We need a nozzle motor head for desktop pick-and-place machines: it picks a part by vacuum, turns it and sets it down. The buyers are small electronics shops that run and repair their own machines. A worn air seal or bent nozzle must be replaceable with hand tools, without opening the motor. Mid-priced, 5,000 a year. We build small motors and turned parts. Assembly is by hand at one bench, and our casting and moulding tools have no side slides.

It bolts on top of the existing bracket: 28 mm motor face, four M2.5 screws on a 23 mm square, 22 mm centring recess 2 mm deep. Keep it under 80 mm above that face, 35 mm wide without the leads, and 160 g. The tip should sit 50 to 65 mm below the face, with nothing under the bracket over 18 mm across. The machine gives a fixed 4 mm air tube, 60 kPa of vacuum at the pump, and a two-phase 24 V driver set to 1 A a phase, with a four-way XH header. Nozzles follow the Juki 500 series: 6.5 mm shank, 8 mm long, 5 mm groove. The rack has 10.5 mm slots that catch a 16 mm flange. A nozzle should pull off below 10 N; the machine may push up to 30 N when fetching one.

It must carry 3 g parts with flat tops from 4 mm across, and turn endlessly at up to 500 rpm, with a half turn in 0.15 s. Before camera correction I want the angle within 1 degree and the tip running true to 0.05 mm. It should press on a part with no more than 2.5 N and give by at least 2 mm. It runs full shifts in paper dust, and has to survive a 30 N sideways knock at the tip and a 20 N tug on the leads.

## Design

**1. What the brief asks of the axis**

A half turn in 0.15 s, speeding up and then slowing down evenly, needs 560 rad/s² and peaks at 400 rpm. The rotating parts weigh about 59 g at a mean radius of about 4.7 mm, or 1.3 × 10⁻⁶ kg·m², so acceleration takes under 0.001 N·m. The air swivel's drag, estimated at 0.006 N·m, matters more.

The hard loads are axial and sideways: 30 N up when a nozzle is fetched, up to 10 N down when it is pulled, and 30 N across the tip.

**2. One hollow axis, not a spindle beside the motor**

A separate spindle with a belt would allow a standard motor. But with 14 mm bearings beside a 28 mm motor, it needs at least 28 + 14 = 42 mm of width, and 35 is allowed. So the motor's own shaft carries the air and the nozzle. The body is 28 mm square, or 30.8 mm over the lead bush.

Air could enter through a ring round the 8 mm shaft. A seal's drag torque grows with about the square of its diameter, so a bought rotary fitting with a 4 mm spindle has roughly a quarter of that drag. It sits on top, takes the 4 mm tube and unscrews when its seal wears. It brings the height to 69.2 mm and limits speed to 500 rpm.

**3. Motor torque set by the angle, not by acceleration**

The driver calls for a two-phase motor. I choose a 1.8° hybrid stepper with 50 rotor teeth, a 16.5 mm stack and a 0.05 mm air gap. Holding torque is estimated at 0.06 N·m, and running torque at 0.04.

Under 0.006 N·m of drag the rotor lags by asin(0.006/0.06)/50 = 0.11°. A motor with a quarter of the torque would lag by 0.47° and, with 0.44° of play at the tip and 0.1° of step error, use up the whole degree.

Each phase has four 0.53 Ω coils in series: 2.1 Ω, and 4.2 W with both phases at 1 A. The shaft is stainless 303, because a magnetic shaft would short-circuit the axial ring magnet between the two rotor cores.

**4. Bearings that push back in the right direction**

Plain bushes would wear into the 0.05 mm gap, so the shaft runs in two shielded MR148 ball bearings, 24.45 mm apart. A 30 N knock acts 57 mm below the front one and loads it with 30 × 81.4/24.45 = 100 N.

The rear bearing stands against the solid floor of the rear cap, which takes every upward load. The wave washer lies under the front bearing and preloads the pair with 21.6 N/mm × 0.3 mm = 6.5 N. At the rear it would go flat at 11 N, and the 30 N push would shift the rotor each time. A 10 N nozzle pull, with the rotor's own weight, compresses it by about 0.19 of its remaining 0.2 mm.

**5. A nozzle lock that lets go**

A rubber ring gripping the nozzle's groove directly is simpler, but it would rub on the shank at every change and wear. Three 2.5 mm balls under an O-ring put hard steel there instead. The nozzle's flank stands at 30° to the axis, so the balls can climb it even with poor lubrication.

With an estimated 1.5 N on each ball, the shoulder is drawn up with 3 × 1.5 × tan 30° = 2.6 N. Friction at a 4 mm radius then passes about 1.5 N·mm to the nozzle, which needs under 0.1 to accelerate.

The holder has a 303 body and a pressed-on brass sleeve. One piece would avoid the press fit, but needs 14 mm stainless bar throughout; the body alone is 9 mm across. The price is that both sets of ball holes must line up, so a flat clocks them.

The socket and the O-ring on the holder's neck both seal the air and wear, so the holder must come off with hand tools too. A plain round neck would give a spanner no grip. Two flats just above the sleeve, 5.5 mm apart and 3 mm high, take a thin one, and the thread has a weak locker.

**6. A tip that gives without turning**

The spring presses with 1.25 N at rest and 2.1 N after 2.5 mm. Vacuum lifts the 3 mm slider with 0.06 × 7.07 = 0.42 N, so the spring keeps it down with a factor of three.

The dog of an M2 screw runs in a slot of the slider. Its 0.02 mm total play allows ±0.44° at the tip. Dog and slot are hardened and ground, because wear here becomes angle error. The guide's floor stops the slider at full travel, so overtravel doesn't load the dog.

The tip's 1.7 mm bore holds 0.05 × 2.27 = 0.11 N if 50 kPa arrives, 3.9 times the weight of 3 g.

**7. Leads that fit beside the coils**

Four pins in the rear coil former take the winding ends. A small board drops over them and joins them to the leads. A moulded bush covers the lead joints and dovetails into the rear cap. The cap's window runs down to the stack, so it draws from a die without a slide.

**8. How the pieces are made**

- **Caps:** die-cast A380, with 1° draft outside and 2° in the coil rooms. Bearing seat and stator spigot are turned in one chucking, since they set the air gap.
- **Stator and rotor sheets:** stamped from 0.5 mm electrical steel and interlocked in the die. One rotor sheet serves both cores: turned over, its teeth stand half a pitch off.
- **Shaft, holder body, sleeve:** turned from bar. Grinding is kept to the journals, socket and neck.
- **Nozzle base and slider:** turned 420, hardened, and ground where they seal or slide.
- **Key screw:** cold-headed 420 with a rolled thread and a ground dog.
- **Formers and bush:** moulded nylon. **Collar and spring seat:** ABS moulded onto their metal parts. **Tip:** moulded TPU.
- **Spring:** coiled from 304 wire. **Terminal board:** 0.8 mm FR4.
- **Bought:** fitting, bearings, magnet, washers, shim, seals, balls, tie screws, pins, wire and plug.

**9. Order of assembly and service**

1. Fit formers and pins to the stator stack and wind the coils. Thread the leads through the bush, solder them into the board and slide the bush onto its tab, where it covers the joints. Then solder the board to the pins.
2. Bond cores and magnet to the shaft, grind the rotor on its journals and press on the bearings.
3. Lay the picked shim and wave washer in the front cap. Add stator, rotor and rear cap, and drive four M2.5 × 25 screws.
4. Press the sleeve on the holder body; add balls and O-rings. Hold the shaft by its rear flats, and screw in holder and fitting, both with a weak thread locker.
5. Put slider and spring in the nozzle, drive the key screw, snap the nozzle in and fit the plug.

For service, the nozzle pulls out, and the fitting and the holder each unscrew with two spanners. They go back with fresh thread locker. The motor stays shut.

**10. Check against the brief**

- **Bracket, tube, driver header, nozzle shank, rack slot and flange:** met, with bracket screws that enter no more than 3.5 mm; the pilot, drawn at the recess's own 22 × 2 mm, still needs minus tolerances. The height and flanks of the nozzle's groove are estimated, so the fit of other makers' nozzles is to be tested.
- **Room:** met. 69.2 mm above the face, tip 55.8 mm below, 16 mm across under the bracket, 30.8 mm wide.
- **Mass:** estimated at 140 g; to be weighed.
- **3 g parts, 4 mm flats:** the vacuum lifts them at 50 kPa, and the tip is 3.5 mm across. Whether its friction turns a wide 3 g part in 0.15 s isn't shown; the buyer must name the largest part, and the grip be worked out. Leakage past the ground fits is to be tested.
- **500 rpm:** met, with no margin at the fitting. **Half turn in 0.15 s:** met on estimated torque; to be tested.
- **Angle:** 0.44° of play, 0.11° of lag and 0.1° allowed for step error make 0.65°, plus half of the driver's smallest step. With steps divided by eight that adds 0.11° and stays within 1°; whole steps of 1.8° would add 0.9° and miss. To be tested with the machine's driver.
- **Run-out of 0.05 mm:** to be tested on every head. Nominal play in neck, shank and slider already adds up to 0.026, before any tilt; the slider's tilt in its guide makes that 0.041. Bearings, squareness and tip come on top, so the full sum must be worked out and the fits tightened to suit.
- **Press and give:** met at 2.1 N and 2.5 mm. Beyond that the tip is solid.
- **Pull-off below 10 N:** about 5 N greased, to be tested. A dry lock may need over 20 N and miss the target, so this stays open: the lock ring must press less, or the buyer must agree to regular greasing.
- **30 N push:** met by the solid load path; with the preload, the rear bearing carries 36.5 N, and a quarter of its static rating, about 95 N, is allowed. **30 N knock:** met. About 275 MPa at the slider's slot, or 825 with a notch factor of three; hardened 420 yields at about 1,300. The front bearing's 100 N is under its static rating of about 385 N.
- **20 N tug:** the dovetail holds it at 2 MPa, but the pull passes through the solder joints, 5 N each if shared. To be tested once the bush has a strain relief, which isn't in the model yet.
- **Full shifts in dust:** not shown. The bearings are shielded; seal life is to be tested, and the motor's temperature at 4.2 W all day worked out.
- **Repair:** met for the fitting, the nozzle and the holder, which unscrews to replace a worn socket or the O-ring on its neck. The hold of its weak thread locker under knocks is to be tested. **Hand assembly and tools without slides:** met. **Price:** not costed; to be worked out for 5,000 a year.

The main weak spots are the 0.05 mm air gap, which depends on close spigot fits, and the friction drive, which lets a snagged nozzle slip round. Before release the gap's tolerances must be added up. A nozzle that has slipped by over 3° may miss the rack's slot, so it needs a key or a check of its angle.

design.py (build123d, millimetres) builds the pieces and their assembly, and ends with product, the parts list, where each made piece names the folder of its shop programs. Its other words: bodies: what moves as one, the first standing still; joins: how the copies of a body hold; joints: a tree, each at 0 in the pose drawn; holds_by: the pair that keeps a setting, or hand, or load; lifted: off the floor for this move; flexible: thin and springy; stops: copies that meet at the end of a range; followers: pushed along until they touch; springs: their two ends; cables: drawn only; order: each copy with the way it comes from, and how far; show: about six seconds of the product at work; stands: false if it is held, hung or bolted down; mounted: what a wall, door or bench holds; comes_out: pulls right out; part_of: the larger machine; in_place: wound, tied or threaded where it sits; yearly: how many are made in a year; spec: the ratings, loads, sizes and flows of such a product; aside: pushed off its place meanwhile; drives: what moves each axis; tools: tool points with their payload; tolerances: datums, sizes and fits that matter, by piece. Part 1 of 2:

FILE: design.py
"""Pick-and-place nozzle head: hollow-shaft NEMA 11 stepper, rotary fitting, ball-lock holder and sprung nozzle."""
from math import cos, radians, sin, sqrt, tan

from build123d import *


# Heights that end in _Z count from the motor's mounting face, up toward the fitting.
LEAD_IN = 0.3
DRILL_POINT = tan(radians(31))  # depth of a 118 degree point for each mm of radius

# Motor frame: NEMA 11
FRAME, CORNER_R, HOLE_SQUARE = 28, 2, 23
PILOT_D, PILOT_H = 22, 2
RELIEF_ID, RELIEF_OD, RELIEF_DEPTH = 23.2, 25.2, 0.4
FRONT_CAP_H, REAR_CAP_H = 7.5, 7.3
NOTCH_FROM, NOTCH_DEPTH, NOTCH_R, REAR_EDGE_R = 9, 2.5, 2.5, 0.5
TIE_D, TIE_PITCH, TIE_HEAD_D, TIE_HEAD_H, TIE_SINK_D = 2.5, 0.45, 4.5, 1.7, 2.9
TIE_L, TIE_CLEAR_D = 25, 2.8
OUTER_DRAFT, INNER_DRAFT = 1, 2
CAVITY, CAVITY_R, CAVITY_FLOOR_R, CAVITY_DEPTH = 12.6, 1.5, 0.6, 5.7  # octagonal room for the coil ends, from the axis to a side
BOSS_D, SPIGOT_H, SPIGOT_PLAY = 16.7, 1.3, 0.006  # bearing boss, and its spigot in the stator's bore
SHAFT_HOLE_D, RING_RELIEF_D, RING_RELIEF_H = 8.4, 12, 0.5

# Stator
SHEET, STATOR_SHEETS = 0.5, 33
STACK_H = SHEET * STATOR_SHEETS
STACK_TOP_Z = FRONT_CAP_H + STACK_H
STACK_MID_Z = FRONT_CAP_H + STACK_H / 2
POLES, POLE_TEETH, STATOR_BORE = 8, 5, 16
POLE_W, SHOE, YOKE = 2.2, 9, 12.3  # pole width; back of the shoe and inside of the yoke from the axis
SLOT_MOUTH, SLOT_R = 1.8, 0.25
TOOTH_GAP, TOOTH_DEPTH, TOOTH_ROOT_R = 0.6, 0.4, 0.25  # the teeth of stator and rotor are two fifths of their pitch wide
DIMPLE_D, DIMPLE_H, DIMPLE_X, DIMPLE_Y = 0.9, 0.25, 8.2, 12.3  # half-sheared pegs that interlock each sheet with the next
DIMPLE_PRESS = 0.01  # the die's clearance leaves each peg this much larger than its pit
DIMPLE_HOLE_D, DIMPLE_HOLE_DEPTH = 1, 0.6  # the last sheet's pegs clock the rear cap
POLE_ANGLE = 360 / POLES
DIMPLE_SPOTS = [(x * DIMPLE_X, y * DIMPLE_Y) for x in (-1, 1) for y in (-1, 1)]

# Coil formers and coils
LINER_PLAY, LINER_WALL, LINER_H, LINER_DRAFT = 0.03, 0.75, 8, 0.5
FORMER_RIM, FORMER_H, SADDLE_H, SADDLE_R = 12.3, 2.8, 0.7, 0.5
POST_AT, POST_ANGLES, POST_D = 12, (112.5, 157.5, 202.5, 247.5), 1.7  # one for each end of the two phases
PIN_W, PIN_L, PIN_SUNK, PIN_SEAT_D = 0.5, 4, 2, 0.65  # square terminal pins, whose corners cut into the posts' round seats
REST_ANGLES, REST_W, REST_H = (135, 225), 3, 3.7  # the board lies on these, above the wrapped coil ends
COIL_BUILD, COIL_PLAY, WIRE_D = 1.8, 0.02, 0.25
LINER = LINER_PLAY + LINER_WALL
COIL_TOP_Z = STACK_TOP_Z + SADDLE_H + COIL_PLAY + COIL_BUILD

# Rotor: two interlocked cores of one sheet. Its key stands a quarter of a pitch off the teeth, so that the core which is turned over stands half a pitch off the other
ROTOR_TEETH, AIR_GAP, CORE_SHEETS, ROTOR_BORE = 50, 0.05, 11, 9.2
CORE_KEY_W, CORE_KEY_H, CORE_DIMPLE_AT, CORE_DIMPLES = 1.5, 0.4, 6.05, 4
MAGNET_D, MAGNET_BORE, MAGNET_H = 15, 9.3, 1.5
ROTOR_D = STATOR_BORE - 2 * AIR_GAP
TOOTH_ANGLE = 360 / ROTOR_TEETH
CORE_H = SHEET * CORE_SHEETS
ROTOR_H = 2 * CORE_H + MAGNET_H
ROTOR_Z = STACK_MID_Z - ROTOR_H / 2
ROTOR_GAP_ANGLES = [(k + 0.25) * TOOTH_ANGLE for k in range(ROTOR_TEETH)]
CORE_DIMPLE_ANGLES = [(k + 0.5) * 360 / CORE_DIMPLES for k in range(CORE_DIMPLES)]

# Bearings: every upward load goes through the rear one into the solid floor of the rear cap; the wave washer lies under the front one
BEARING_D, BEARING_W, BEARING_BALLS, BEARING_PLAY, JOURNAL_PRESS = 14, 4, 8, 0.02, 0.005  # MR148, on k5 journals in H7 seats
WAVE_OD, WAVE_ID, WAVE_T, WAVES = 13.8, 11, 0.15, 3  # 21.6 N/mm
WAVE_GAP, WAVE_PRELOAD = 0.35, 0.3  # 6.5 N and 670 MPa as fitted; 11 N and 1120 MPa pressed flat, from which it springs back
SHIM_T = 0.4  # picked from 0.1 to 0.7 for the measured stack, which holds the washer's gap to 0.05
REAR_SEAT_DEPTH = CAVITY_DEPTH - RING_RELIEF_H
FRONT_BEARING_Z = SHIM_T + WAVE_GAP
REAR_BEARING_Z = STACK_TOP_Z + REAR_SEAT_DEPTH - BEARING_W

# Hollow shaft, with an M5 port in each end; the front one lies behind a bore that centres the holder's neck
SHAFT_D, SHAFT_FRONT_Z, SHAFT_REAR_Z, SHAFT_CHAMFER, SHAFT_NOSE, NECK_D = 8, -14, 38.5, 0.3, 1, 6.4
NECK_DEPTH, NECK_PLAY, NECK_MOUTH_D = 5, 0.005, 6.8
SHAFT_BORE, CORE_PLAY, SHAFT_COLLAR_D, SHAFT_COLLAR_H = 3, 0.04, 10.6, 2  # the cores are bonded against the collar
KEYWAY_W, KEYWAY_DEPTH = 1.54, 0.5  # both cores are turned against the same flank while the bond cures
PORT_D, PORT_PITCH, PORT_DEPTH, PORT_DRILL_D, PORT_DRILL_DEPTH, PORT_MOUTH_D = 5, 0.8, 8.5, 4.2, 10.5, 5.3
FLATS_AF, FLATS_W, FLATS_Z = 7, 4, 34.5  # for the spanner that holds the shaft
GASKET_D, GASKET_GAP, GASKET_FREE_T = 7.2, 0.6, 0.7  # under the fitting
NECK_SEAT_Z = SHAFT_FRONT_Z + NECK_DEPTH

# Terminal board, lead bush and plug
BOARD_T, BOARD_RIM, BOARD_BORE, BOARD_END, BOARD_R = 0.8, 12.3, 17.8, 2.8, 0.6
BOARD_TAB_W, BOARD_TAB_X, PAD_HOLE_D, LEAD_PAD_X = 12.6, -14.5, 0.9, -13.1
BOARD_Z = STACK_TOP_Z + REST_H
BUSH_W, BUSH_X, BUSH_LOW_Z, BUSH_TOP_Z, BUSH_EDGE_R = 14, -16.8, 24.5, 30.4, 0.3
BUSH_BACK_X, BUSH_NECK_H, BUSH_DOVETAIL, BUSH_PLAY = -12.4, 5.9, 0.8, 0.1  # its dovetail lies in the rear cap's window
POCKET_W, POCKET_FROM, POCKET_TO = 11.8, 1.2, 5.1  # room in the bush for the leads' solder joints, above the stack
WAY_YS, WAY_Z = (-5, -3, 3, 5), 26.2
LEAD_D, HANK_X, HANK_Y, HANK_Z = 1.2, -74, 11.5, 21
CONDUCTOR_D = 0.5  # AWG 26
DRIVER_PLUG_W, DRIVER_PLUG_T, DRIVER_PLUG_L, DRIVER_PITCH, PLUG_RIB = 12.3, 4.1, 7.5, 2.5, 0.8  # JST XHP-4
CONTACT_W, CONTACT_T, CONTACT_L, CONTACT_BARREL, CONTACT_POST, CONTACT_GRIP = 1.9, 2.3, 6.5, 3.3, 0.64, 0.02  # JST SXH-001T-P0.6
DRIVER_YS = [(k - (len(WAY_YS) - 1) / 2) * DRIVER_PITCH for k in range(len(WAY_YS))]

# Rotary push-in fitting, M5 to 4 mm tube; heights from the underside of its hexagon
FITTING_Z = SHAFT_REAR_Z + GASKET_GAP
HEX_AF, HEX_H, STUD_COLLAR_D, STUD_COLLAR = 8, 4.2, 8.8, (4.7, 5.7)
STUD_L, STUD_BORE, SPINDLE_D, SPINDLE_TOP = 4.5, 2.4, 4, 15
SWIVEL_D, HOUSING_RIM_D, HOUSING_FROM, BODY_FROM, BODY_SHOULDER, BODY_TOP, TUBE_END_D = 12, 11.4, 5.9, 7.8, 13.5, 27.5, 10
SEAM_D, SEAM_AT, SEAM_W, SEAM_LIP_D = 9.2, 16.2, 0.8, 10.6
SWIVEL_BEARING_D, SWIVEL_BEARING_W, SWIVEL_BEARING_AT = 9, 4, 6.5
HOUSING_D, HOUSING_TOP, LIP_SEAL_D, LIP_SEAL_H = 10.4, 14, 7, 2
TUBE_D, TUBE_STOP, CARTRIDGE_D, TUBE_SEAL_AT, CLAW_AT, CLAW_T = 4, 17, 7.8, 20, 22.4, 0.2
RELEASE_D, RELEASE_H, RELEASE_TOP = 9, 1.6, 30.1
RELEASE_STEM_D, BARB_H = 5.6, 1.3

# Holder; heights from the mouth of its socket
HOLDER_Z = -33
SLEEVE_D, SLEEVE_H, SLEEVE_CHAMFER = 14, 16, 0.2
SLEEVE_BORE, SLEEVE_STEP_D, SLEEVE_STEP, SLEEVE_SHOULDER, SLEEVE_HOLE_D = 9, 8.5, 10, 12.5, 2.65
SLEEVE_PRESS, MOUTH_BAND, WAIST_D = 0.02, 1.4, 8.9  # it is pressed airtight on two bands, above and below the socket's fit
CLOCK_D, CLOCK_FLAT, CLOCK_PLAY, CLOCK_HOLE_D, CLOCK_HOLE_R = 7.6, 3.35, 0.02, 8, 1.2  # a flat lines up the ball holes before the bands grip
SLEEVE_MOUTH_D = 10.2  # clear of the nozzle's shoulder, which seats on steel alone
NECK_TOP = NECK_SEAT_Z - HOLDER_Z
NECK_AF, NECK_FLATS_H = 5.5, NECK_TOP - NECK_DEPTH - SLEEVE_H  # for a thin spanner, between the sleeve and the shaft
SEAL_BORE, SEAL_CORD, GLAND_D, GLAND_W, GLAND_LAND = 4.5, 1, 4.8, 1.4, 1  # the neck's O-ring, squeezed 20%
GLAND_AT = NECK_TOP - GLAND_LAND - GLAND_W / 2
HOLDER_STUD_L, THREAD_RELIEF_D, THREAD_RELIEF_W, HOLDER_BORE = 7.2, 3.9, 1.3, 2.5
SOCKET_D, SOCKET_DEPTH, SOCKET_DRILL_D = 6.5, 8.6, 6
ENTRY_L, ENTRY_ANGLE = 1, 15  # lead-in of the socket's mouth and of the shank's step
ENTRY = ENTRY_L * tan(radians(ENTRY_ANGLE))
RING_BORE, RING_CORD, LOCK_H = 10, 3, 5  # the lock ring as it sits, stretched 5%
RING_GROOVE_W = 2.7  # both flanks squeeze the greased ring, so that it seals the ball holes
BALLS, BALL_D, BALL_AT, BALL_HOLE_D, BALL_SEAT_D, BALL_SEAT_AT = 3, 2.5, 4.1, 2.6, 2.3, 3.35
BALL_DROP, BALL_LIFT = 0.25, 0.4  # how far a ball sinks with no nozzle, and rises over the nozzle's head
BALL_ANGLES = [k * 360 / BALLS for k in range(BALLS)]
BAND_LIMITS, BORE_LIMITS = (-0.005, 0.005), (0, 0.01)  # under and over size, of the press bands and of the sleeve's bores
SHOULDER_PLACE, CLOCK_PLACE, BALL_HOLE_ZONE = 0.03, 0.02, 0.08  # how closely the shoulders, flats and ball holes of body and sleeve are placed

# Nozzle: Juki 500 series, size 505; heights from its shoulder
NOZZLE_TURN, COLLAR_TURN = -102, -114  # where the key screw and a flat of the collar face
BASE_D, BASE_H = 10, 4.6
SHANK_H, GROOVE_D, GROOVE_FROM = 8, 5, 4
HEAD_ANGLE, HEAD_LAND = 30, 0.35  # flank and nose lie at this angle to the axis, and don't lock when dry; the land is too short to wedge askew
SEALING_PLAY, SLIDER_PLAY = 0.015, 0.006  # shank and slider seal by their ground, greased fits; the slider's keeps the tip true, and takes a light grease
SHANK_D = SOCKET_D - SEALING_PLAY
HEAD_SLOPE = tan(radians(HEAD_ANGLE))
GROOVE_TO = LOCK_H + BALL_D / 2 / sin(radians(HEAD_ANGLE)) - (BALL_AT - GROOVE_D / 2) / HEAD_SLOPE  # the balls bear on the flank that starts here
HEAD_LAND_FROM = GROOVE_TO + (SHANK_D - GROOVE_D) / 2 / HEAD_SLOPE
HEAD_TOP_D = SHANK_D - 2 * (SHANK_H - HEAD_LAND_FROM - HEAD_LAND) * HEAD_SLOPE
BASE_SPIGOT_D, BASE_SPIGOT_H, GUIDE_D, GUIDE_MOUTH = 6.4, 3.3, 3, 0.15
COLLAR_D, COLLAR_FLANGE_H, COLLAR_H, COLLAR_BOSS_D, COLLAR_AF, COLLAR_EDGE_R, COLLAR_DRAFT = 16, 1.6, 5.8, 11.8, 10.2, 1, 1
ANCHOR_D, ANCHOR_W, COLLAR_HOLE_D = 5.6, 1.2, 4.5  # the collar is moulded into a groove of the spigot
KEY_DROP, KEY_POCKET_D, KEY_HEAD_D, KEY_CROWN, KEY_SLOT_W, KEY_SLOT_TURN = 2.3, 3.9, 3.7, 0.4, 0.6, 45
KEY_HEAD_H, KEY_SEAT_AT, KEY_SLOT_DEPTH, KEY_MOUTH_D, KEY_MOUTH_H = 1.1, 4.2, 0.55, 2.4, 0.5
KEY_D, KEY_PITCH, KEY_THREAD_L, DOG_D, DOG_L = 2, 0.4, 2.5, 1.4, 0.75
DOG_ROOM = 0.13  # the dog is ground to length, and the slot's flanks this much deeper
DOG_PLACE, KEY_SEAT_PLACE, KEY_HOLE_ZONE = 0.02, 0.05, 0.1  # how closely the dog's end, the screw's seat and its hole are placed
KEY_BLANK_D = KEY_D - 0.65 * KEY_PITCH  # the shank before its thread is rolled
TIP_TRAVEL = 2.5
SLIDER_TOP, SLIDER_SLOT_DEPTH, SLIDER_SLOT_R, SLIDER_SLOT_SPARE = 4.5, 1.25, 0.6, 0.3
DOG_PLAY = 0.02  # dog and slot are hardened and ground, and slide with the screw a little off centre; the tip turns 0.44 degrees either way
SLIDER_SLOT_W, SLIDER_SLOT_L = DOG_D + DOG_PLAY, TIP_TRAVEL + DOG_D + SLIDER_SLOT_SPARE
SLIDER_SLOT_AT = DOG_D / 2 - KEY_DROP - SLIDER_SLOT_L / 2
GUIDE_TOP = SLIDER_TOP + TIP_TRAVEL  # the guide's floor stops the slider, and takes the host's overtravel
SLIDER_BORE, SLIDER_TOP_BORE, SLIDER_STEP = 1.6, 1.8, -8.5
SLIDER_D = GUIDE_D - SLIDER_PLAY
SLIDER_NECK_D, SEAT_DROP, TIP_DROP = 2.7, 14.9, 18.7
SLIDER_SPIGOT_D, SLIDER_SPIGOT_H, TIP_BARB_D, TIP_BARB_H = 2.3, 2.5, 2.5, 1.2
SEAT_D, SEAT_H, SEAT_EDGE_R, SEAT_TOP_R = 4.6, 1.7, 0.9, 0.4
SEAT_BORE, TIP_SOCKET_D = 2.4, 2.1  # the seat is moulded into a groove of the slider
TIP_D, TIP_BORE, TIP_H, TIP_EDGE_R, TIP_DRAFT = 3.5, 1.7, 4.1, 0.3, 0.6
SPRING_D, SPRING_WIRE, SPRING_COILS = 4, 0.35, 8
SPRING_FREE = 10.7  # 1.25 N at rest, three times the vacuum's pull on the slider; 2.1 N at full travel
SPRING_FITTED = SEAT_DROP - BASE_H - BASE_SPIGOT_H
TIP_Z = HOLDER_Z - TIP_DROP - TIP_H
CHANGE_TRAVEL = SHANK_H + 2
MOUNT_HEIGHT = -TIP_Z  # the tip just touches the host's table

FROM_ZERO = (Align.CENTER, Align.CENTER, Align.MIN)


def polar(radius, angle, *height):
    return (radius * cos(radians(angle)), radius * sin(radians(angle)), *height)


def half_section(points):
    """The sketch that a round piece is revolved from: (radius, height) corners."""
    with BuildSketch(Plane.XZ) as section:
        Polygon(*points, align=None)
    return section.sketch


def turned(points):
    with BuildPart() as piece:
        revolve(half_section(points), Axis.Z)
    return piece.part


def radial_plane(radius, angle, height):
    """A plane that looks outward from the axis."""
    return Plane(polar(radius, angle, height), x_dir=(0, 0, 1), z_dir=polar(1, angle, 0))


def upright(part):
    """The faces of part that stand along z."""
    return part.faces().filter_by(lambda face: abs(face.normal_at().Z) < 1e-6)


def slot_corners(inset=0):
    """A winding slot between the poles at 0 and 45 degrees, drawn in by inset."""
    near, far, side = SHOE + inset, YOKE - inset, POLE_W / 2 + inset
    half = radians(POLE_ANGLE / 2)
    flank = [Vector(near, side), Vector(far, side)]
    other = [Vector(p.X, -p.Y).rotate(Axis.Z, POLE_ANGLE) for p in reversed(flank)]
    return [(p.X, p.Y) for p in (Vector(near, near * tan(half)), *flank, Vector(far, far * tan(half)), *other)]


def plain_ring(outside, bore, height):
    with BuildPart() as ring:
        with BuildSketch():
            Circle(outside / 2)
            Circle(bore / 2, mode=Mode.SUBTRACT)
        extrude(amount=height)
    return ring.part


# ---------------------------------------------------------------- motor, fixed pieces

def coil_room():
    """The ring-shaped room of an end cap round its bearing boss, from the stack's face upward."""
    with BuildPart() as room:
        with BuildSketch() as outline:
            RegularPolygon(CAVITY, POLES, major_radius=False, rotation=POLE_ANGLE / 2)
            fillet(outline.vertices(), CAVITY_R)
            Circle(BOSS_D / 2, mode=Mode.SUBTRACT)
        extrude(amount=CAVITY_DEPTH)
        draft(upright(room), Plane.XY, INNER_DRAFT)
        fillet(room.edges().group_by(Axis.Z)[-1], CAVITY_FLOOR_R)
    return room.part


def spigot_section(face, way):
    """The spigot that centres a cap in the stator; it stands from height face along way."""
    r, end = (STATOR_BORE - SPIGOT_PLAY) / 2, face + way * SPIGOT_H
    return half_section([(0, face), (r, face), (r, end - way * LEAD_IN), (r - LEAD_IN, end), (0, end)])


def make_front_cap():
    stack_face, top = Plane.XY.offset(FRONT_CAP_H).reverse(), FRONT_CAP_H + SPIGOT_H
    seat, pilot = BEARING_D / 2, PILOT_D / 2
    with BuildPart() as cap:
        with BuildSketch(stack_face):
            RectangleRounded(FRAME, FRAME, CORNER_R)
        extrude(amount=FRONT_CAP_H)
        draft(upright(cap), stack_face, OUTER_DRAFT)
        with Locations(stack_face):
            add(coil_room(), mode=Mode.SUBTRACT)
        revolve(spigot_section(FRONT_CAP_H, 1), Axis.Z)
        # pilot, and the relief ring round it
        revolve(half_section([(0, 0), (pilot, 0), (pilot, LEAD_IN - PILOT_H), (pilot - LEAD_IN, -PILOT_H), (0, -PILOT_H)]), Axis.Z)
        with BuildSketch():
            Circle(RELIEF_OD / 2)
            Circle(RELIEF_ID / 2, mode=Mode.SUBTRACT)
        extrude(amount=RELIEF_DEPTH, mode=Mode.SUBTRACT)
        # seat for the shim, the wave washer and the bearing
        revolve(half_section([(0, top), (seat + LEAD_IN, top), (seat, top - LEAD_IN), (seat, 0), (SHAFT_HOLE_D / 2, 0), (SHAFT_HOLE_D / 2, -PILOT_H), (0, -PILOT_H)]),
                Axis.Z, mode=Mode.SUBTRACT)
        # tapped through: tie screws from behind, the host's screws from in front
        with Locations(Plane.XY.reverse()):
            with GridLocations(HOLE_SQUARE, HOLE_SQUARE, 2, 2):
                CounterSinkHole(TIE_D / 2, TIE_SINK_D / 2, counter_sink_angle=90)
    return cap.part


def dovetail(front, play=0):
    """The lead bush seen from above, from x = front to its back."""
    half, back = BUSH_W / 2 + play, BUSH_BACK_X + play
    side = [(front, half), (BUSH_BACK_X - BUSH_DOVETAIL, half), (BUSH_BACK_X - LEAD_IN, half + BUSH_DOVETAIL), (back, half + BUSH_DOVETAIL)]
    return [(x, -y) for x, y in side] + side[::-1]


def bush_window():
    """The way through the rear cap's wall: the bush's dovetail, and behind it the board's tab."""
    roof = Plane.XY.offset(BUSH_NECK_H + BUSH_PLAY)
    with BuildPart() as window:
        with BuildSketch(roof):
            Polygon(*dovetail(BUSH_X, BUSH_PLAY), align=None)
        extrude(amount=-roof.origin.Z)
        draft(upright(window), roof, OUTER_DRAFT)
        with BuildSketch():
            with Locations((-SHOE, 0)):
                Rectangle(FRAME / 2 - SHOE, BOARD_TAB_W + 3 * LEAD_IN, align=(Align.MAX, Align.CENTER))
        extrude(amount=CAVITY_DEPTH - BUSH_PLAY, taper=INNER_DRAFT)
    return window.part


def make_rear_cap():
    seat, notch = BEARING_D / 2, FRAME / 2
    with BuildPart() as cap:
        with BuildSketch():
            RectangleRounded(FRAME, FRAME, CORNER_R)
        extrude(amount=REAR_CAP_H)
        draft(upright(cap), Plane.XY, OUTER_DRAFT)
        # the corners are cut down for the screw heads
        with BuildSketch(Plane.XY.offset(REAR_CAP_H - NOTCH_DEPTH)):
            with GridLocations(2 * NOTCH_FROM + notch, 2 * NOTCH_FROM + notch, 2, 2):
                RectangleRounded(notch, notch, NOTCH_R)
        extrude(amount=NOTCH_DEPTH, mode=Mode.SUBTRACT)
        fillet(cap.edges().group_by(Axis.Z)[-1], REAR_EDGE_R)
        add(coil_room(), mode=Mode.SUBTRACT)
        add(bush_window(), mode=Mode.SUBTRACT)
        revolve(spigot_section(0, -1), Axis.Z)
        # bearing seat, whose floor touches the outer ring only
        revolve(half_section([(0, -SPIGOT_H), (seat + LEAD_IN, -SPIGOT_H), (seat, LEAD_IN - SPIGOT_H), (seat, REAR_SEAT_DEPTH), (RING_RELIEF_D / 2, REAR_SEAT_DEPTH),
                              (RING_RELIEF_D / 2, CAVITY_DEPTH), (SHAFT_HOLE_D / 2, CAVITY_DEPTH), (SHAFT_HOLE_D / 2, REAR_CAP_H), (0, REAR_CAP_H)]), Axis.Z, mode=Mode.SUBTRACT)
        with GridLocations(HOLE_SQUARE, HOLE_SQUARE, 2, 2):
            Hole(TIE_CLEAR_D / 2)
        with Locations(DIMPLE_SPOTS):
            Cylinder(DIMPLE_HOLE_D / 2, DIMPLE_HOLE_DEPTH, align=FROM_ZERO, mode=Mode.SUBTRACT)
    return cap.part


def pole_gap_angles():
    """Where the gaps between the stator's teeth lie: at the rotor's pitch, centred on each pole."""
    return [pole * POLE_ANGLE + (k - (POLE_TEETH - 2) / 2) * TOOTH_ANGLE for pole in range(POLES) for k in range(POLE_TEETH - 1)]


def make_stator_lamination():
    with BuildSketch() as slot:
        Polygon(*slot_corners(), align=None)
        fillet(slot.vertices(), SLOT_R)
        Rectangle(YOKE - POLE_W, SLOT_MOUTH, rotation=POLE_ANGLE / 2, align=(Align.MIN, Align.CENTER))
    with BuildPart() as lamination:
        with BuildSketch():
            RectangleRounded(FRAME, FRAME, CORNER_R)
            Circle(STATOR_BORE / 2, mode=Mode.SUBTRACT)
            with PolarLocations(0, POLES):
                add(slot.sketch, mode=Mode.SUBTRACT)
            with Locations([Location(polar(STATOR_BORE / 2, a, 0), a) for a in pole_gap_angles()]):
                RectangleRounded(2 * TOOTH_DEPTH, TOOTH_GAP, TOOTH_ROOT_R, mode=Mode.SUBTRACT)
            with GridLocations(HOLE_SQUARE, HOLE_SQUARE, 2, 2):
                Circle(TIE_CLEAR_D / 2, mode=Mode.SUBTRACT)
        extrude(amount=SHEET)
        with Locations(DIMPLE_SPOTS):
            Cylinder((DIMPLE_D + DIMPLE_PRESS) / 2, SHEET + DIMPLE_H, align=FROM_ZERO)
            Cylinder(DIMPLE_D / 2, DIMPLE_H, align=FROM_ZERO, mode=Mode.SUBTRACT)
    return lamination.part


def make_front_former():
    """Lies on the end of the stack at z = 0; its liners reach half way down the slots."""
    lean, tip = LINER_H * tan(radians(LINER_DRAFT)), Plane.XY.offset(-LINER_H)
    with BuildPart() as liner:
        for root_inset, tip_inset, mode in ((LINER_PLAY, LINER_PLAY + lean, Mode.ADD), (LINER, LINER - lean, Mode.SUBTRACT)):
            for plane, inset in ((Plane.XY, root_inset), (tip, tip_inset)):
                with BuildSketch(plane):
                    Polygon(*slot_corners(inset), align=None)
            loft(ruled=True, mode=mode)
        with BuildSketch(Plane.YZ.rotated((0, 0, POLE_ANGLE / 2))):
            Polygon((-SLOT_MOUTH / 2, 0), (-SLOT_MOUTH / 2 - lean, -LINER_H), (SLOT_MOUTH / 2 + lean, -LINER_H), (SLOT_MOUTH / 2, 0), align=None)
        extrude(amount=YOKE - LINER, mode=Mode.SUBTRACT)
    with BuildPart() as saddle:
        with BuildSketch(Plane.YZ.offset(SHOE + LINER)) as crown:
            Rectangle(POLE_W + 2 * LINER, SADDLE_H, align=(Align.CENTER, Align.MIN))
            fillet(crown.vertices().group_by(Axis.Y)[-1], SADDLE_R)
        extrude(amount=YOKE - SHOE - 2 * LINER)
    with BuildPart() as former:
        # inner flanges and outer rim, between which the coils lie
        with BuildSketch():
            for apothem, mode in ((FORMER_RIM, Mode.ADD), (YOKE - LINER, Mode.SUBTRACT), (SHOE + LINER, Mode.ADD), (SHOE + LINER_PLAY, Mode.SUBTRACT)):
                RegularPolygon(apothem, POLES, major_radius=False, rotation=POLE_ANGLE / 2, mode=mode)
            with PolarLocations(SHOE + LINER, POLES, POLE_ANGLE / 2):
                Rectangle(POLE_W, SLOT_MOUTH, mode=Mode.SUBTRACT)
        extrude(amount=FORMER_H)
        with PolarLocations(0, POLES):
            add(saddle.part)
            add(liner.part)
    return former.part


def make_rear_former():
    """The same, with four posts for the terminal pins and two rests for the board."""
    with BuildPart() as former:
        add(make_front_former())
        with Locations([polar(POST_AT, a) for a in POST_ANGLES]):
            Cylinder(POST_D / 2, FORMER_H, align=FROM_ZERO)
            with Locations((0, 0, FORMER_H)):
                Hole(PIN_SEAT_D / 2, PIN_SUNK)
        with Locations([Location(polar(FORMER_RIM, a, FORMER_H), a) for a in REST_ANGLES]):
            Box(FORMER_RIM - YOKE + LINER, REST_W, REST_H - FORMER_H, align=(Align.MAX, Align.CENTER, Align.MIN))
    return former.part


def make_terminal_pin():
    with BuildPart() as pin:
        Box(PIN_W, PIN_W, PIN_L, align=FROM_ZERO)
        chamfer(pin.edges().filter_by(Plane.XY), PIN_W / 5)
    return pin.part


def make_coil():
    """32 turns round the pole on +x."""
    wide, high = POLE_W + 2 * (LINER + COIL_PLAY), STACK_H + 2 * (SADDLE_H + COIL_PLAY)
    with BuildPart() as coil:
        with BuildSketch(Plane.YZ.offset(SHOE + LINER + COIL_PLAY)):
            RectangleRounded(wide + 2 * COIL_BUILD, high + 2 * COIL_BUILD, SADDLE_R + COIL_BUILD)
            RectangleRounded(wide, high, SADDLE_R, mode=Mode.SUBTRACT)
        extrude(amount=YOKE - SHOE - 2 * (LINER + COIL_PLAY))
    return coil.part


def make_terminal_board():
    with BuildPart() as board:
        with BuildSketch() as outline:
            RegularPolygon(BOARD_RIM, POLES, major_radius=False, rotation=POLE_ANGLE / 2)
            Rectangle(-BOARD_TAB_X, BOARD_TAB_W, align=(Align.MAX, Align.CENTER))
            Circle(BOARD_BORE / 2, mode=Mode.SUBTRACT)
            with Locations((-BOARD_END, 0)):
                Rectangle(FRAME, FRAME, align=(Align.MIN, Align.CENTER), mode=Mode.SUBTRACT)
            fillet(outline.vertices().filter_by(lambda v: abs(v.Y) > 1), BOARD_R)
        extrude(amount=BOARD_T)
        with Locations([polar(POST_AT, a) for a in POST_ANGLES] + [(LEAD_PAD_X, y) for y in WAY_YS]):
            Hole(PAD_HOLE_D / 2)
    return board.part


def make_lead_bush():
    """Stands on the stack at z = 0. It holds the board's tab in two grooves, and covers the leads' solder joints."""
    low, top, depth = BUSH_LOW_Z - STACK_TOP_Z, BUSH_TOP_Z - STACK_TOP_Z, BUSH_BACK_X - BOARD_TAB_X
    with BuildPart() as bush:
        with BuildSketch(Plane.YZ.offset(-FRAME / 2)):
            with Locations((0, (low + top) / 2)):
                Rectangle(BUSH_W, top - low)
        extrude(amount=FRAME / 2 + BUSH_X, taper=OUTER_DRAFT)
        fillet(bush.edges().group_by(Axis.X)[0], BUSH_EDGE_R)
        with BuildSketch():
            Polygon(*dovetail(-FRAME / 2), align=None)
        extrude(amount=BUSH_NECK_H)
        with BuildSketch(Plane.YZ.offset(BUSH_BACK_X)):
            with Locations((0, (POCKET_FROM + POCKET_TO) / 2)):
                RectangleRounded(POCKET_W, POCKET_TO - POCKET_FROM, BUSH_EDGE_R)
            with Locations((0, REST_H + BOARD_T / 2)):
                Rectangle(BOARD_TAB_W + 2 * BUSH_PLAY, BOARD_T + BUSH_PLAY)
        extrude(amount=-depth, mode=Mode.SUBTRACT)
        with Locations([Plane.YZ.offset(BUSH_BACK_X) * Pos(y, WAY_Z - STACK_TOP_Z) for y in WAY_YS]):
            Hole(LEAD_D / 2)
    return bush.part


def make_driver_plug():
    """The leads enter at z = 0; two ribs key it."""
    with BuildPart() as plug:
        Box(DRIVER_PLUG_T, DRIVER_PLUG_W, DRIVER_PLUG_L, align=FROM_ZERO)
        chamfer(plug.edges().group_by(Axis.Z)[-1], LEAD_IN)
        with Locations([(DRIVER_PLUG_T / 2, y) for y in (DRIVER_YS[0], DRIVER_YS[-1])]):
            Box(2 * PLUG_RIB, PLUG_RIB, DRIVER_PLUG_L - 2 * PLUG_RIB, align=FROM_ZERO)
        with Locations([(0, y) for y in DRIVER_YS]):
            Box(CONTACT_T - CONTACT_GRIP, CONTACT_W - CONTACT_GRIP, CONTACT_L, align=FROM_ZERO, mode=Mode.SUBTRACT)
            Box(CONTACT_POST + LEAD_IN, CONTACT_POST + LEAD_IN, DRIVER_PLUG_L, align=FROM_ZERO, mode=Mode.SUBTRACT)
    return plug.part


def make_crimp_contact():
    """Along +z: the barrel for insulation and conductor, then the socket for the post."""
    with BuildPart() as contact:
        add(plain_ring(LEAD_D + 2 * LEAD_IN, LEAD_D, CONTACT_BARREL))
        with Locations((0, 0, CONTACT_BARREL)):
            Box(CONTACT_T, CONTACT_W, CONTACT_L - CONTACT_BARREL, align=FROM_ZERO)
        with Locations((0, 0, CONTACT_BARREL + LEAD_IN)):
            Box(CONTACT_POST, CONTACT_POST, CONTACT_L, align=FROM_ZERO, mode=Mode.SUBTRACT)
    return contact.part


def make_tie_screw():
    """JIS B 1111 pan head, M2.5, cross recess."""
    with BuildPart() as screw:
        Cylinder(TIE_HEAD_D / 2, TIE_HEAD_H, align=FROM_ZERO)
        fillet(screw.edges().group_by(Axis.Z)[-1], TIE_HEAD_H * 0.6)
        with BuildSketch(Plane.XZ):
            Polygon((-TIE_D / 2, TIE_HEAD_H), (-TIE_PITCH, TIE_PITCH), (TIE_PITCH, TIE_PITCH), (TIE_D / 2, TIE_HEAD_H), align=None)
        blade = extrude(amount=LEAD_IN, both=True, mode=Mode.PRIVATE)
        with PolarLocations(0, 2, angular_range=180):
            add(blade, mode=Mode.SUBTRACT)
        with BuildSketch():
            Circle(TIE_D / 2)
        extrude(amount=-TIE_L)
        chamfer(screw.edges().group_by(Axis.Z)[0], LEAD_IN)
    return screw.part


def make_wave_washer():
    """Drawn WAVE_PRELOAD taller than its gap, about z = 0."""
    radius, swing, steps = (WAVE_OD + WAVE_ID) / 4, (WAVE_GAP + WAVE_PRELOAD - WAVE_T) / 2, 12
    with BuildPart() as wave:
        for k in range(steps + 1):
            angle = 360 / WAVES * k / steps
            with BuildSketch(Plane(polar(radius, angle, swing * cos(radians(WAVES * angle))), x_dir=polar(1, angle, 0), z_dir=polar(1, angle - 90, 0))):
                Rectangle((WAVE_OD - WAVE_ID) / 2, WAVE_T)
        loft()
    with BuildPart() as washer:
        with PolarLocations(0, WAVES):
            add(wave.part)
    return washer.part


def make_shim():
    return plain_ring(WAVE_OD, WAVE_ID, SHIM_T)


def bearing_ring(bore, outside, width, outer):
    """One ring of a shielded ball bearing; the outer one carries the balls and the shields."""
    r, big, edge, play = bore / 2, outside / 2, LEAD_IN / 2, BEARING_PLAY
    track, ball, land = (r + big) / 2, (big - r) * 0.27, (big - r) / 3
    if outer:
        half = [(big - land, 2 * edge), (r + land + edge, 2 * edge), (r + land + edge, edge), (big - land, edge), (big - land, 0), (big - edge, 0), (big, edge)]
    else:
        half = [(r, edge), (r + edge, 0), (r + land, 0)]
    with BuildPart() as ring:
        revolve(half_section(half + [(x, width - z) for x, z in reversed(half)]), Axis.Z)
        with Locations((0, 0, width / 2)):
            if outer:
                with PolarLocations(track, BEARING_BALLS):
                    Sphere(ball, rotation=(0, 90, 0))
            else:
                Torus(track, ball + play, mode=Mode.SUBTRACT)
    return ring.part


def make_bearing_outer_ring():
    return bearing_ring(SHAFT_D, BEARING_D, BEARING_W, outer=True)


def make_bearing_inner_ring():
    return bearing_ring(SHAFT_D, BEARING_D, BEARING_W, outer=False)


# ---------------------------------------------------------------- rotor

def port_corners(face, way):
    """An M5 port, from its mouth at height face inward along way to the through bore."""
    thread, drill, bore = PORT_D / 2, PORT_DRILL_D / 2, SHAFT_BORE / 2
    depths = [(PORT_MOUTH_D / 2, 0), (thread, PORT_MOUTH_D / 2 - thread), (thread, PORT_DEPTH), (drill, PORT_DEPTH),
              (drill, PORT_DRILL_DEPTH), (bore, PORT_DRILL_DEPTH + (drill - bore) * DRILL_POINT)]
    return [(r, face + way * depth) for r, depth in depths]


def neck_bore_corners():
    """The bore for the holder's neck, from its mouth to the floor that the neck seats on."""
    return [(NECK_MOUTH_D / 2, SHAFT_FRONT_Z), (NECK_D / 2, SHAFT_FRONT_Z + 2 * LEAD_IN), (NECK_D / 2, NECK_SEAT_Z)]


def shaft_outline(stock=0):
    """The outside from the front end up: journal, bearing shoulder, collar, the cores' seat, bearing shoulder, journal."""
    r, end, seat, collar = (SHAFT_D + JOURNAL_PRESS) / 2 + stock, SHAFT_D / 2 - SHAFT_CHAMFER, (ROTOR_BORE - CORE_PLAY) / 2, SHAFT_COLLAR_D / 2
    shoulder, under = FRONT_BEARING_Z + BEARING_W, ROTOR_Z - SHAFT_COLLAR_H
    return [(end, SHAFT_FRONT_Z), (r, SHAFT_FRONT_Z + SHAFT_NOSE * (r - end) / SHAFT_CHAMFER), (r, shoulder), (seat, shoulder), (seat, under), (collar, under),
            (collar, ROTOR_Z), (seat, ROTOR_Z), (seat, REAR_BEARING_Z - 2 * LEAD_IN), (seat - LEAD_IN / 2, REAR_BEARING_Z), (r, REAR_BEARING_Z),
            (r, SHAFT_REAR_Z - r + end), (end, SHAFT_REAR_Z)]


def make_hollow_shaft():
    with BuildPart() as shaft:
        revolve(half_section(shaft_outline() + port_corners(SHAFT_REAR_Z, -1) + (neck_bore_corners() + port_corners(NECK_SEAT_Z, 1))[::-1]), Axis.Z)
        with Locations((0, 0, FLATS_Z)):
            with PolarLocations(FLATS_AF / 2, 2):
                Box(SHAFT_D, SHAFT_D, FLATS_W, align=(Align.MIN, Align.CENTER, Align.CENTER), mode=Mode.SUBTRACT)
        with BuildSketch(radial_plane(ROTOR_BORE / 2 - KEYWAY_DEPTH, 0, (ROTOR_Z + REAR_BEARING_Z) / 2)):
            SlotCenterToCenter(REAR_BEARING_Z - ROTOR_Z, KEYWAY_W)
        extrude(amount=SHAFT_D, mode=Mode.SUBTRACT)
    return shaft.part


def make_rotor_lamination():
    with BuildPart() as lamination:
        with BuildSketch():
            Circle(ROTOR_D / 2)
            with PolarLocations(ROTOR_D / 2, ROTOR_TEETH, ROTOR_GAP_ANGLES[0]):
                RectangleRounded(2 * TOOTH_DEPTH, TOOTH_GAP, TOOTH_ROOT_R, mode=Mode.SUBTRACT)
            Circle(ROTOR_BORE / 2, mode=Mode.SUBTRACT)
            with Locations((ROTOR_BORE / 2, 0)):
                RectangleRounded(2 * CORE_KEY_H, CORE_KEY_W, TOOTH_ROOT_R / 2)
        extrude(amount=SHEET)
        with Locations([polar(CORE_DIMPLE_AT, a) for a in CORE_DIMPLE_ANGLES]):
            Cylinder((DIMPLE_D + DIMPLE_PRESS) / 2, SHEET + DIMPLE_H, align=FROM_ZERO)
            Cylinder(DIMPLE_D / 2, DIMPLE_H, align=FROM_ZERO, mode=Mode.SUBTRACT)
    return lamination.part


def make_magnet():
    return plain_ring(MAGNET_D, MAGNET_BORE, MAGNET_H)


def make_sealing_washer():
    """Drawn at its free thickness."""
    return plain_ring(GASKET_D, PORT_D, GASKET_FREE_T)


# ---------------------------------------------------------------- rotary fitting, bought whole

def make_fitting_stud():
    corner, flat, bore, collar, spindle = HEX_AF / sqrt(3), HEX_AF / 2, STUD_BORE / 2, STUD_COLLAR_D / 2, SPINDLE_D / 2
    bevel, shoulder = (corner - flat) * tan(radians(30)), spindle + 2 * LEAD_IN
    with BuildPart() as stud:
        with BuildSketch():
            RegularPolygon(corner, 6, rotation=90)
        extrude(amount=HEX_H)
        revolve(half_section([(0, 0), (flat - LEAD_IN / 3, 0), (corner, bevel + LEAD_IN / 3), (corner, HEX_H - bevel), (flat - LEAD_IN / 3, HEX_H), (0, HEX_H)]), Axis.Z, mode=Mode.INTERSECT)
        revolve(half_section([(0, -STUD_L), (PORT_D / 2 - LEAD_IN, -STUD_L), (PORT_D / 2, LEAD_IN - STUD_L), (PORT_D / 2, HEX_H), (flat - LEAD_IN, HEX_H),
                              (flat - LEAD_IN, STUD_COLLAR[0]), (collar, STUD_COLLAR[0]), (collar, STUD_COLLAR[1]), (shoulder, STUD_COLLAR[1]),
                              (shoulder, SWIVEL_BEARING_AT), (spindle, SWIVEL_BEARING_AT), (spindle, SPINDLE_TOP), (0, SPINDLE_TOP)]), Axis.Z)
        Hole(bore)
    return stud.part


def make_fitting_inner_ring():
    return bearing_ring(SPINDLE_D, SWIVEL_BEARING_D, SWIVEL_BEARING_W, outer=False)


def make_fitting_outer_ring():
    return bearing_ring(SPINDLE_D, SWIVEL_BEARING_D, SWIVEL_BEARING_W, outer=True)


def make_fitting_housing():
    r, seat, top, land, wall = HOUSING_RIM_D / 2, SWIVEL_BEARING_D / 2, SWIVEL_BEARING_AT + SWIVEL_BEARING_W, HOUSING_TOP - LIP_SEAL_H, LIP_SEAL_D / 2
    return turned([(seat, HOUSING_FROM), (r - 2 * LEAD_IN, HOUSING_FROM), (r, HOUSING_FROM + 2 * LEAD_IN), (r, BODY_FROM), (HOUSING_D / 2, BODY_FROM),
                   (HOUSING_D / 2, HOUSING_TOP), (wall, HOUSING_TOP), (wall, land), (wall - 2 * LEAD_IN, land), (wall - 2 * LEAD_IN, top + LEAD_IN),
                   (wall, top + LEAD_IN), (wall, top), (seat, top)])


def make_fitting_lip_seal():
    """A U-cup whose inner lip runs on the spindle."""
    r, lip, web = LIP_SEAL_D / 2, SPINDLE_D / 2, LIP_SEAL_H / 4
    return turned([(lip + LEAD_IN, LIP_SEAL_H), (lip - LEAD_IN / 2, web / 2), (lip + LEAD_IN, 0), (lip + 2 * LEAD_IN, 2 * web), (r - web, 2 * web), (r - web, 0), (r, 0), (r, LIP_SEAL_H)])


def make_fitting_body():
    r, neck, tube, cartridge, room = SWIVEL_D / 2, TUBE_END_D / 2, TUBE_D / 2 + LEAD_IN / 3, CARTRIDGE_D / 2, SPINDLE_D / 2 + LEAD_IN
    return turned([(HOUSING_D / 2, BODY_FROM), (r, BODY_FROM), (r, BODY_SHOULDER), (SEAM_LIP_D / 2, SEAM_AT), (SEAM_D / 2, SEAM_AT),
                   (SEAM_D / 2, SEAM_AT + SEAM_W), (neck, SEAM_AT + SEAM_W), (neck, BODY_TOP - LEAD_IN), (neck - LEAD_IN, BODY_TOP),
                   (cartridge, BODY_TOP), (cartridge, TUBE_SEAL_AT), (tube, TUBE_SEAL_AT), (tube, TUBE_STOP), (STUD_BORE / 2, TUBE_STOP),
                   (STUD_BORE / 2, SPINDLE_TOP + LEAD_IN), (room, SPINDLE_TOP + LEAD_IN), (room, HOUSING_TOP), (HOUSING_D / 2, HOUSING_TOP)])


def make_fitting_tube_seal():
    r, lip, middle = CARTRIDGE_D / 2, TUBE_D / 2 - LEAD_IN / 2, (TUBE_SEAL_AT + CLAW_AT) / 2
    return turned([(lip, TUBE_SEAL_AT + LEAD_IN), (lip + LEAD_IN, TUBE_SEAL_AT), (r, TUBE_SEAL_AT), (r, CLAW_AT), (RELEASE_STEM_D / 2 + LEAD_IN, CLAW_AT), (RELEASE_STEM_D / 2, middle), (lip + LEAD_IN, middle)])


def make_fitting_claw():
    """Six sprung teeth that bite into the tube."""
    r, root, bite, drop = CARTRIDGE_D / 2, RELEASE_STEM_D / 2 + LEAD_IN, TUBE_D / 2 - LEAD_IN / 3, 3 * LEAD_IN
    with BuildPart() as claw:
        revolve(half_section([(r, CLAW_AT), (r, CLAW_AT + CLAW_T), (root, CLAW_AT + CLAW_T), (bite, CLAW_AT + CLAW_T - drop), (bite, CLAW_AT - drop), (root, CLAW_AT)]), Axis.Z)
        with Locations((0, 0, CLAW_AT)):
            with PolarLocations(0, 3, angular_range=180):
                Box(RELEASE_STEM_D, LEAD_IN, 4 * drop, mode=Mode.SUBTRACT)
    return claw.part


def make_fitting_guide():
    r, stem, foot = CARTRIDGE_D / 2, RELEASE_STEM_D / 2 + LEAD_IN / 6, CLAW_AT + CLAW_T
    return turned([(r, foot), (r, BODY_TOP), (stem, BODY_TOP), (stem, foot + BARB_H), (stem + LEAD_IN, foot + BARB_H), (stem + LEAD_IN, foot)])


def make_fitting_release_ring():
    r, stem, bore, foot, under = RELEASE_D / 2, RELEASE_STEM_D / 2, TUBE_D / 2 + LEAD_IN / 3, CLAW_AT + CLAW_T, RELEASE_TOP - RELEASE_H
    return turned([(bore, foot), (stem - LEAD_IN, foot), (stem + LEAD_IN, foot + BARB_H), (stem, foot + BARB_H), (stem, under), (r, under),
                   (r, RELEASE_TOP - LEAD_IN), (r - LEAD_IN, RELEASE_TOP), (bore + LEAD_IN, RELEASE_TOP), (bore, RELEASE_TOP - LEAD_IN)])


# ---------------------------------------------------------------- holder

def holder_seat_corners():
    """The sleeve's seat from the mouth up: press band, waist, press band, and the pilot that has the flat."""
    low, waist, high, pilot, edge = (SLEEVE_BORE + SLEEVE_PRESS) / 2, WAIST_D / 2, (SLEEVE_STEP_D + SLEEVE_PRESS) / 2, CLOCK_D / 2, LEAD_IN / 3
    return [(low, 0), (low, MOUTH_BAND), (waist, MOUTH_BAND + LEAD_IN), (waist, SLEEVE_STEP - 2 * LEAD_IN), (high, SLEEVE_STEP - LEAD_IN), (high, SLEEVE_SHOULDER - LEAD_IN),
            (high - edge, SLEEVE_SHOULDER), (pilot, SLEEVE_SHOULDER), (pilot, SLEEVE_H - LEAD_IN), (pilot - LEAD_IN, SLEEVE_H)]


def make_holder_body():
    neck, thread, relief, bore, socket, drill = (d / 2 for d in (NECK_D - NECK_PLAY, PORT_D, THREAD_RELIEF_D, HOLDER_BORE, SOCKET_D, SOCKET_DRILL_D))
    top, start, edge = NECK_TOP + HOLDER_STUD_L, thread - relief, LEAD_IN / 2
    hole, seat = BALL_HOLE_D / 2, BALL_SEAT_D / 2
    ball_hole = turned([(0, -BALL_SEAT_AT / 2), (seat, -BALL_SEAT_AT / 2), (seat, 0), (hole, (hole - seat) * DRILL_POINT), (hole, BALL_D), (0, BALL_D)])
    with BuildPart() as body:
        revolve(half_section([(socket + ENTRY, 0), *holder_seat_corners(), (neck, SLEEVE_H), (neck, NECK_TOP - edge),
                              (neck - edge, NECK_TOP), (relief, NECK_TOP), (relief, NECK_TOP + THREAD_RELIEF_W), (thread, NECK_TOP + THREAD_RELIEF_W),
                              (thread, top - start), (relief, top), (bore, top), (bore, SOCKET_DEPTH + (drill - bore) * DRILL_POINT),
                              (drill, SOCKET_DEPTH), (socket, SOCKET_DEPTH), (socket, ENTRY_L)]), Axis.Z)
        with Locations((0, 0, GLAND_AT - GLAND_W / 2)):
            add(plain_ring(SHAFT_D, GLAND_D, GLAND_W), mode=Mode.SUBTRACT)
        with Locations((CLOCK_FLAT - CLOCK_PLAY, 0, SLEEVE_SHOULDER)):
            Box(CLOCK_D, CLOCK_D, SLEEVE_H - SLEEVE_SHOULDER, align=(Align.MIN, Align.CENTER, Align.MIN), mode=Mode.SUBTRACT)
        with Locations((0, 0, SLEEVE_H)):
            with PolarLocations(NECK_AF / 2, 2):
                Box(NECK_D, 2 * NECK_D, NECK_FLATS_H, align=(Align.MIN, Align.CENTER, Align.MIN), mode=Mode.SUBTRACT)
        # the ball holes narrow at the socket, so that the balls stay when the nozzle is out
        with Locations([radial_plane(BALL_SEAT_AT, a, LOCK_H) for a in BALL_ANGLES]):
            add(ball_hole, mode=Mode.SUBTRACT)
    return body.part


def sleeve_bore_corners():
    """From the mouth up to the shoulder that the sleeve is pressed against."""
    bore, step = SLEEVE_BORE / 2, SLEEVE_STEP_D / 2
    return [(SLEEVE_MOUTH_D / 2, 0), (bore, LEAD_IN), (bore, SLEEVE_STEP - LEAD_IN), (step, SLEEVE_STEP), (step, SLEEVE_SHOULDER)]

def make_sleeve():
    r = SLEEVE_D / 2
    with BuildPart() as sleeve:
        revolve(half_section([(r - SLEEVE_CHAMFER, 0), (r, SLEEVE_CHAMFER), (r, SLEEVE_H - SLEEVE_CHAMFER), (r - SLEEVE_CHAMFER, SLEEVE_H),
                              (0, SLEEVE_H), (0, SLEEVE_SHOULDER), *sleeve_bore_corners()[::-1]]), Axis.Z)
        with BuildSketch(Plane.XY.offset(SLEEVE_SHOULDER)) as clock:
            Circle(CLOCK_HOLE_D / 2)
            with Locations((CLOCK_FLAT, 0)):
                Rectangle(CLOCK_D, CLOCK_D, align=(Align.MIN, Align.CENTER), mode=Mode.SUBTRACT)
            fillet(clock.vertices().group_by(Axis.X)[-1], CLOCK_HOLE_R)
        extrude(amount=SLEEVE_H - SLEEVE_SHOULDER, mode=Mode.SUBTRACT)
        with BuildSketch(Plane.XZ):
            with Locations((RING_BORE / 2 + RING_CORD, LOCK_H)):
                SlotOverall(2 * RING_CORD, RING_GROOVE_W)
        revolve(axis=Axis.Z, mode=Mode.SUBTRACT)
        with Locations([radial_plane(0, a, LOCK_H) for a in BALL_ANGLES]):
            Cylinder(SLEEVE_HOLE_D / 2, r, align=FROM_ZERO, mode=Mode.SUBTRACT)
    return sleeve.part


def make_ball():
    with BuildPart() as ball:
        Sphere(BALL_D / 2)
    return ball.part


def make_lock_ring():
    with BuildPart() as ring:
        Torus((RING_BORE + RING_CORD) / 2, RING_CORD / 2)
    return ring.part


def make_neck_seal():
    with BuildPart() as ring:
        Torus((SEAL_BORE + SEAL_CORD) / 2, SEAL_CORD / 2)
    return ring.part


# ---------------------------------------------------------------- nozzle

def spigot_corners(top):
    """The base's spigot, which hangs from the height top, from its foot upward."""
    spigot, anchor, foot = BASE_SPIGOT_D / 2, ANCHOR_D / 2, top - BASE_SPIGOT_H
    return [(spigot - LEAD_IN, foot), (spigot, foot + LEAD_IN), (spigot, top - ANCHOR_W), (anchor, top - ANCHOR_W), (anchor, top)]


def make_nozzle_base():
    r, shank, groove, bore, foot = BASE_D / 2, SHANK_D / 2, GROOVE_D / 2, GUIDE_D / 2, -BASE_H - BASE_SPIGOT_H
    with BuildPart() as base:
        revolve(half_section([(bore, foot + GUIDE_MOUTH), (bore + GUIDE_MOUTH, foot), *spigot_corners(-BASE_H), (r, -BASE_H), (r, 0), (shank, 0),
                              (shank, GROOVE_FROM - ENTRY_L), (shank - ENTRY, GROOVE_FROM), (groove, GROOVE_FROM), (groove, GROOVE_TO), (shank, HEAD_LAND_FROM),
                              (shank, HEAD_LAND_FROM + HEAD_LAND), (HEAD_TOP_D / 2, SHANK_H), (SLIDER_TOP_BORE / 2, SHANK_H), (SLIDER_TOP_BORE / 2, GUIDE_TOP),
                              (bore, GUIDE_TOP)]), Axis.Z)
        with Locations(radial_plane(r, 0, -KEY_DROP)):
            Hole(KEY_POCKET_D / 2, r - KEY_SEAT_AT)
            CounterBoreHole(KEY_D / 2, KEY_MOUTH_D / 2, r - KEY_SEAT_AT + KEY_MOUTH_H, depth=r)
    return base.part


def make_collar():
    """Hangs from z = 0. The host's rack holds it by the flange and the two flats."""
    lean = tan(radians(COLLAR_DRAFT))
    slant = (COLLAR_H - COLLAR_FLANGE_H) * lean
    with BuildPart() as collar:
        revolve(half_section([(0, -COLLAR_FLANGE_H), (COLLAR_BOSS_D / 2, -COLLAR_FLANGE_H), (COLLAR_BOSS_D / 2 - slant, -COLLAR_H), (0, -COLLAR_H)]), Axis.Z)
        fillet(collar.edges().group_by(Axis.Z)[0], COLLAR_EDGE_R)
        with BuildSketch(Plane.XZ) as flats:
            Polygon((-COLLAR_AF / 2, 0), (slant - COLLAR_AF / 2, -COLLAR_H - LEAD_IN), (COLLAR_AF / 2 - slant, -COLLAR_H - LEAD_IN), (COLLAR_AF / 2, 0), align=None)
            fillet(flats.vertices().group_by(Axis.Y)[0], COLLAR_EDGE_R)
        extrude(amount=COLLAR_D, both=True, mode=Mode.INTERSECT)
        with BuildSketch():
            Circle(COLLAR_D / 2)
        extrude(amount=-COLLAR_FLANGE_H)
        hole, floor = COLLAR_HOLE_D / 2, -BASE_SPIGOT_H
        revolve(half_section([(0, -COLLAR_H), (hole + (COLLAR_H + floor) * lean, -COLLAR_H), (hole, floor), *spigot_corners(0), (0, 0)]), Axis.Z, mode=Mode.SUBTRACT)
    return collar.part


def make_key_screw():
    """Slotted M2 screw with a domed head, whose dog point runs in the slider's slot. Origin: under the head."""
    head, thread, blank, dog, end = KEY_HEAD_D / 2, KEY_D / 2, KEY_BLANK_D / 2, DOG_D / 2, -KEY_THREAD_L - DOG_L
    with BuildPart() as screw:
        with BuildSketch(Plane.XZ):
            with BuildLine():
                Polyline((0, KEY_HEAD_H), (0, end), (dog, end), (dog, -KEY_THREAD_L), (thread, thread - dog - KEY_THREAD_L), (thread, -KEY_PITCH), (blank, -KEY_PITCH),
                         (blank, 0), (head, 0), (head, KEY_HEAD_H - KEY_CROWN))
                TangentArc((0, KEY_HEAD_H), (head, KEY_HEAD_H - KEY_CROWN), tangent=(1, 0))
            make_face()
        revolve(axis=Axis.Z)
        with Locations((0, 0, KEY_HEAD_H - KEY_SLOT_DEPTH)):
            Box(KEY_HEAD_D * 2, KEY_SLOT_W, KEY_SLOT_DEPTH, align=FROM_ZERO, mode=Mode.SUBTRACT)
    return screw.part


def slider_outline():
    """The outside from the barb for the tip upward, in the nozzle's heights."""
    r, neck, spigot, barb, foot = SLIDER_D / 2, SLIDER_NECK_D / 2, SLIDER_SPIGOT_D / 2, TIP_BARB_D / 2, -TIP_DROP - SLIDER_SPIGOT_H
    return [(TIP_SOCKET_D / 2, foot), (barb, foot + TIP_BARB_H - LEAD_IN), (barb, foot + TIP_BARB_H), (spigot, foot + TIP_BARB_H), (spigot, -TIP_DROP), (neck, -TIP_DROP), (neck, -SEAT_DROP - SEAT_H),
            (SEAT_BORE / 2, -SEAT_DROP - SEAT_H), (SEAT_BORE / 2, -SEAT_DROP), (r, -SEAT_DROP), (r, SLIDER_TOP - LEAD_IN), (r - LEAD_IN, SLIDER_TOP)]


def make_slider():
    outline, bore, wide = slider_outline(), SLIDER_BORE / 2, SLIDER_TOP_BORE / 2
    with BuildPart() as slider:
        revolve(half_section([(bore, outline[0][1]), *outline, (wide, SLIDER_TOP), (wide, SLIDER_STEP), (bore, SLIDER_STEP - (wide - bore) * DRILL_POINT)]), Axis.Z)
        # the slot's flanks key the slider, and its upper end retains it
        with BuildSketch(radial_plane(SLIDER_D / 2, 0, SLIDER_SLOT_AT)):
            RectangleRounded(SLIDER_SLOT_L, SLIDER_SLOT_W, SLIDER_SLOT_R)
        extrude(amount=-SLIDER_SLOT_DEPTH, mode=Mode.SUBTRACT)
    return slider.part


def make_spring():
    return plain_ring(SPRING_D, SPRING_D - 2 * SPRING_WIRE, SPRING_FITTED)


def make_spring_seat():
    """Hangs from z = 0, the face that the spring stands on."""
    with BuildPart() as seat:
        with BuildSketch():
            Circle(SEAT_D / 2)
        extrude(amount=-SEAT_H)
        fillet(seat.edges().group_by(Axis.Z)[0], SEAT_EDGE_R)
        fillet(seat.edges().group_by(Axis.Z)[-1], SEAT_TOP_R)
        Hole(SEAT_BORE / 2)
    return seat.part


def make_tip():
    """Hangs from z = 0."""
    with BuildPart() as tip:
        with BuildSketch():
            Circle(TIP_D / 2)
        extrude(amount=-TIP_H)
        draft(upright(tip), Plane.XY.reverse(), TIP_DRAFT)
        fillet(tip.edges().group_by(Axis.Z)[0], TIP_EDGE_R)
        CounterBoreHole(TIP_BORE / 2, TIP_SOCKET_D / 2, SLIDER_SPIGOT_H)
    return tip.part


# ---------------------------------------------------------------- assembly

def at(height, turn=0):
    """On the head's axis, at a height from the mounting face."""
    return Location((0, 0, MOUNT_HEIGHT + height), turn)


def spot(x, y, height):
    return [x, y, MOUNT_HEIGHT + height]


TIE_SPOTS = [(x * HOLE_SQUARE / 2, y * HOLE_SQUARE / 2) for x in (-1, 1) for y in (-1, 1)]
CORE_PLACES = [at(STACK_MID_Z) * Rot(X=flip) * Pos(Z=MAGNET_H / 2 + k * SHEET) for flip in (180, 0) for k in range(CORE_SHEETS)]
GASKET_SINK = (GASKET_FREE_T - GASKET_GAP) / 2

if __name__ == "__main__":
    stator_lamination, rotor_lamination, coil = make_stator_lamination(), make_rotor_lamination(), make_coil()
    outer_ring, inner_ring, tie_screw = make_bearing_outer_ring(), make_bearing_inner_ring(), make_tie_screw()
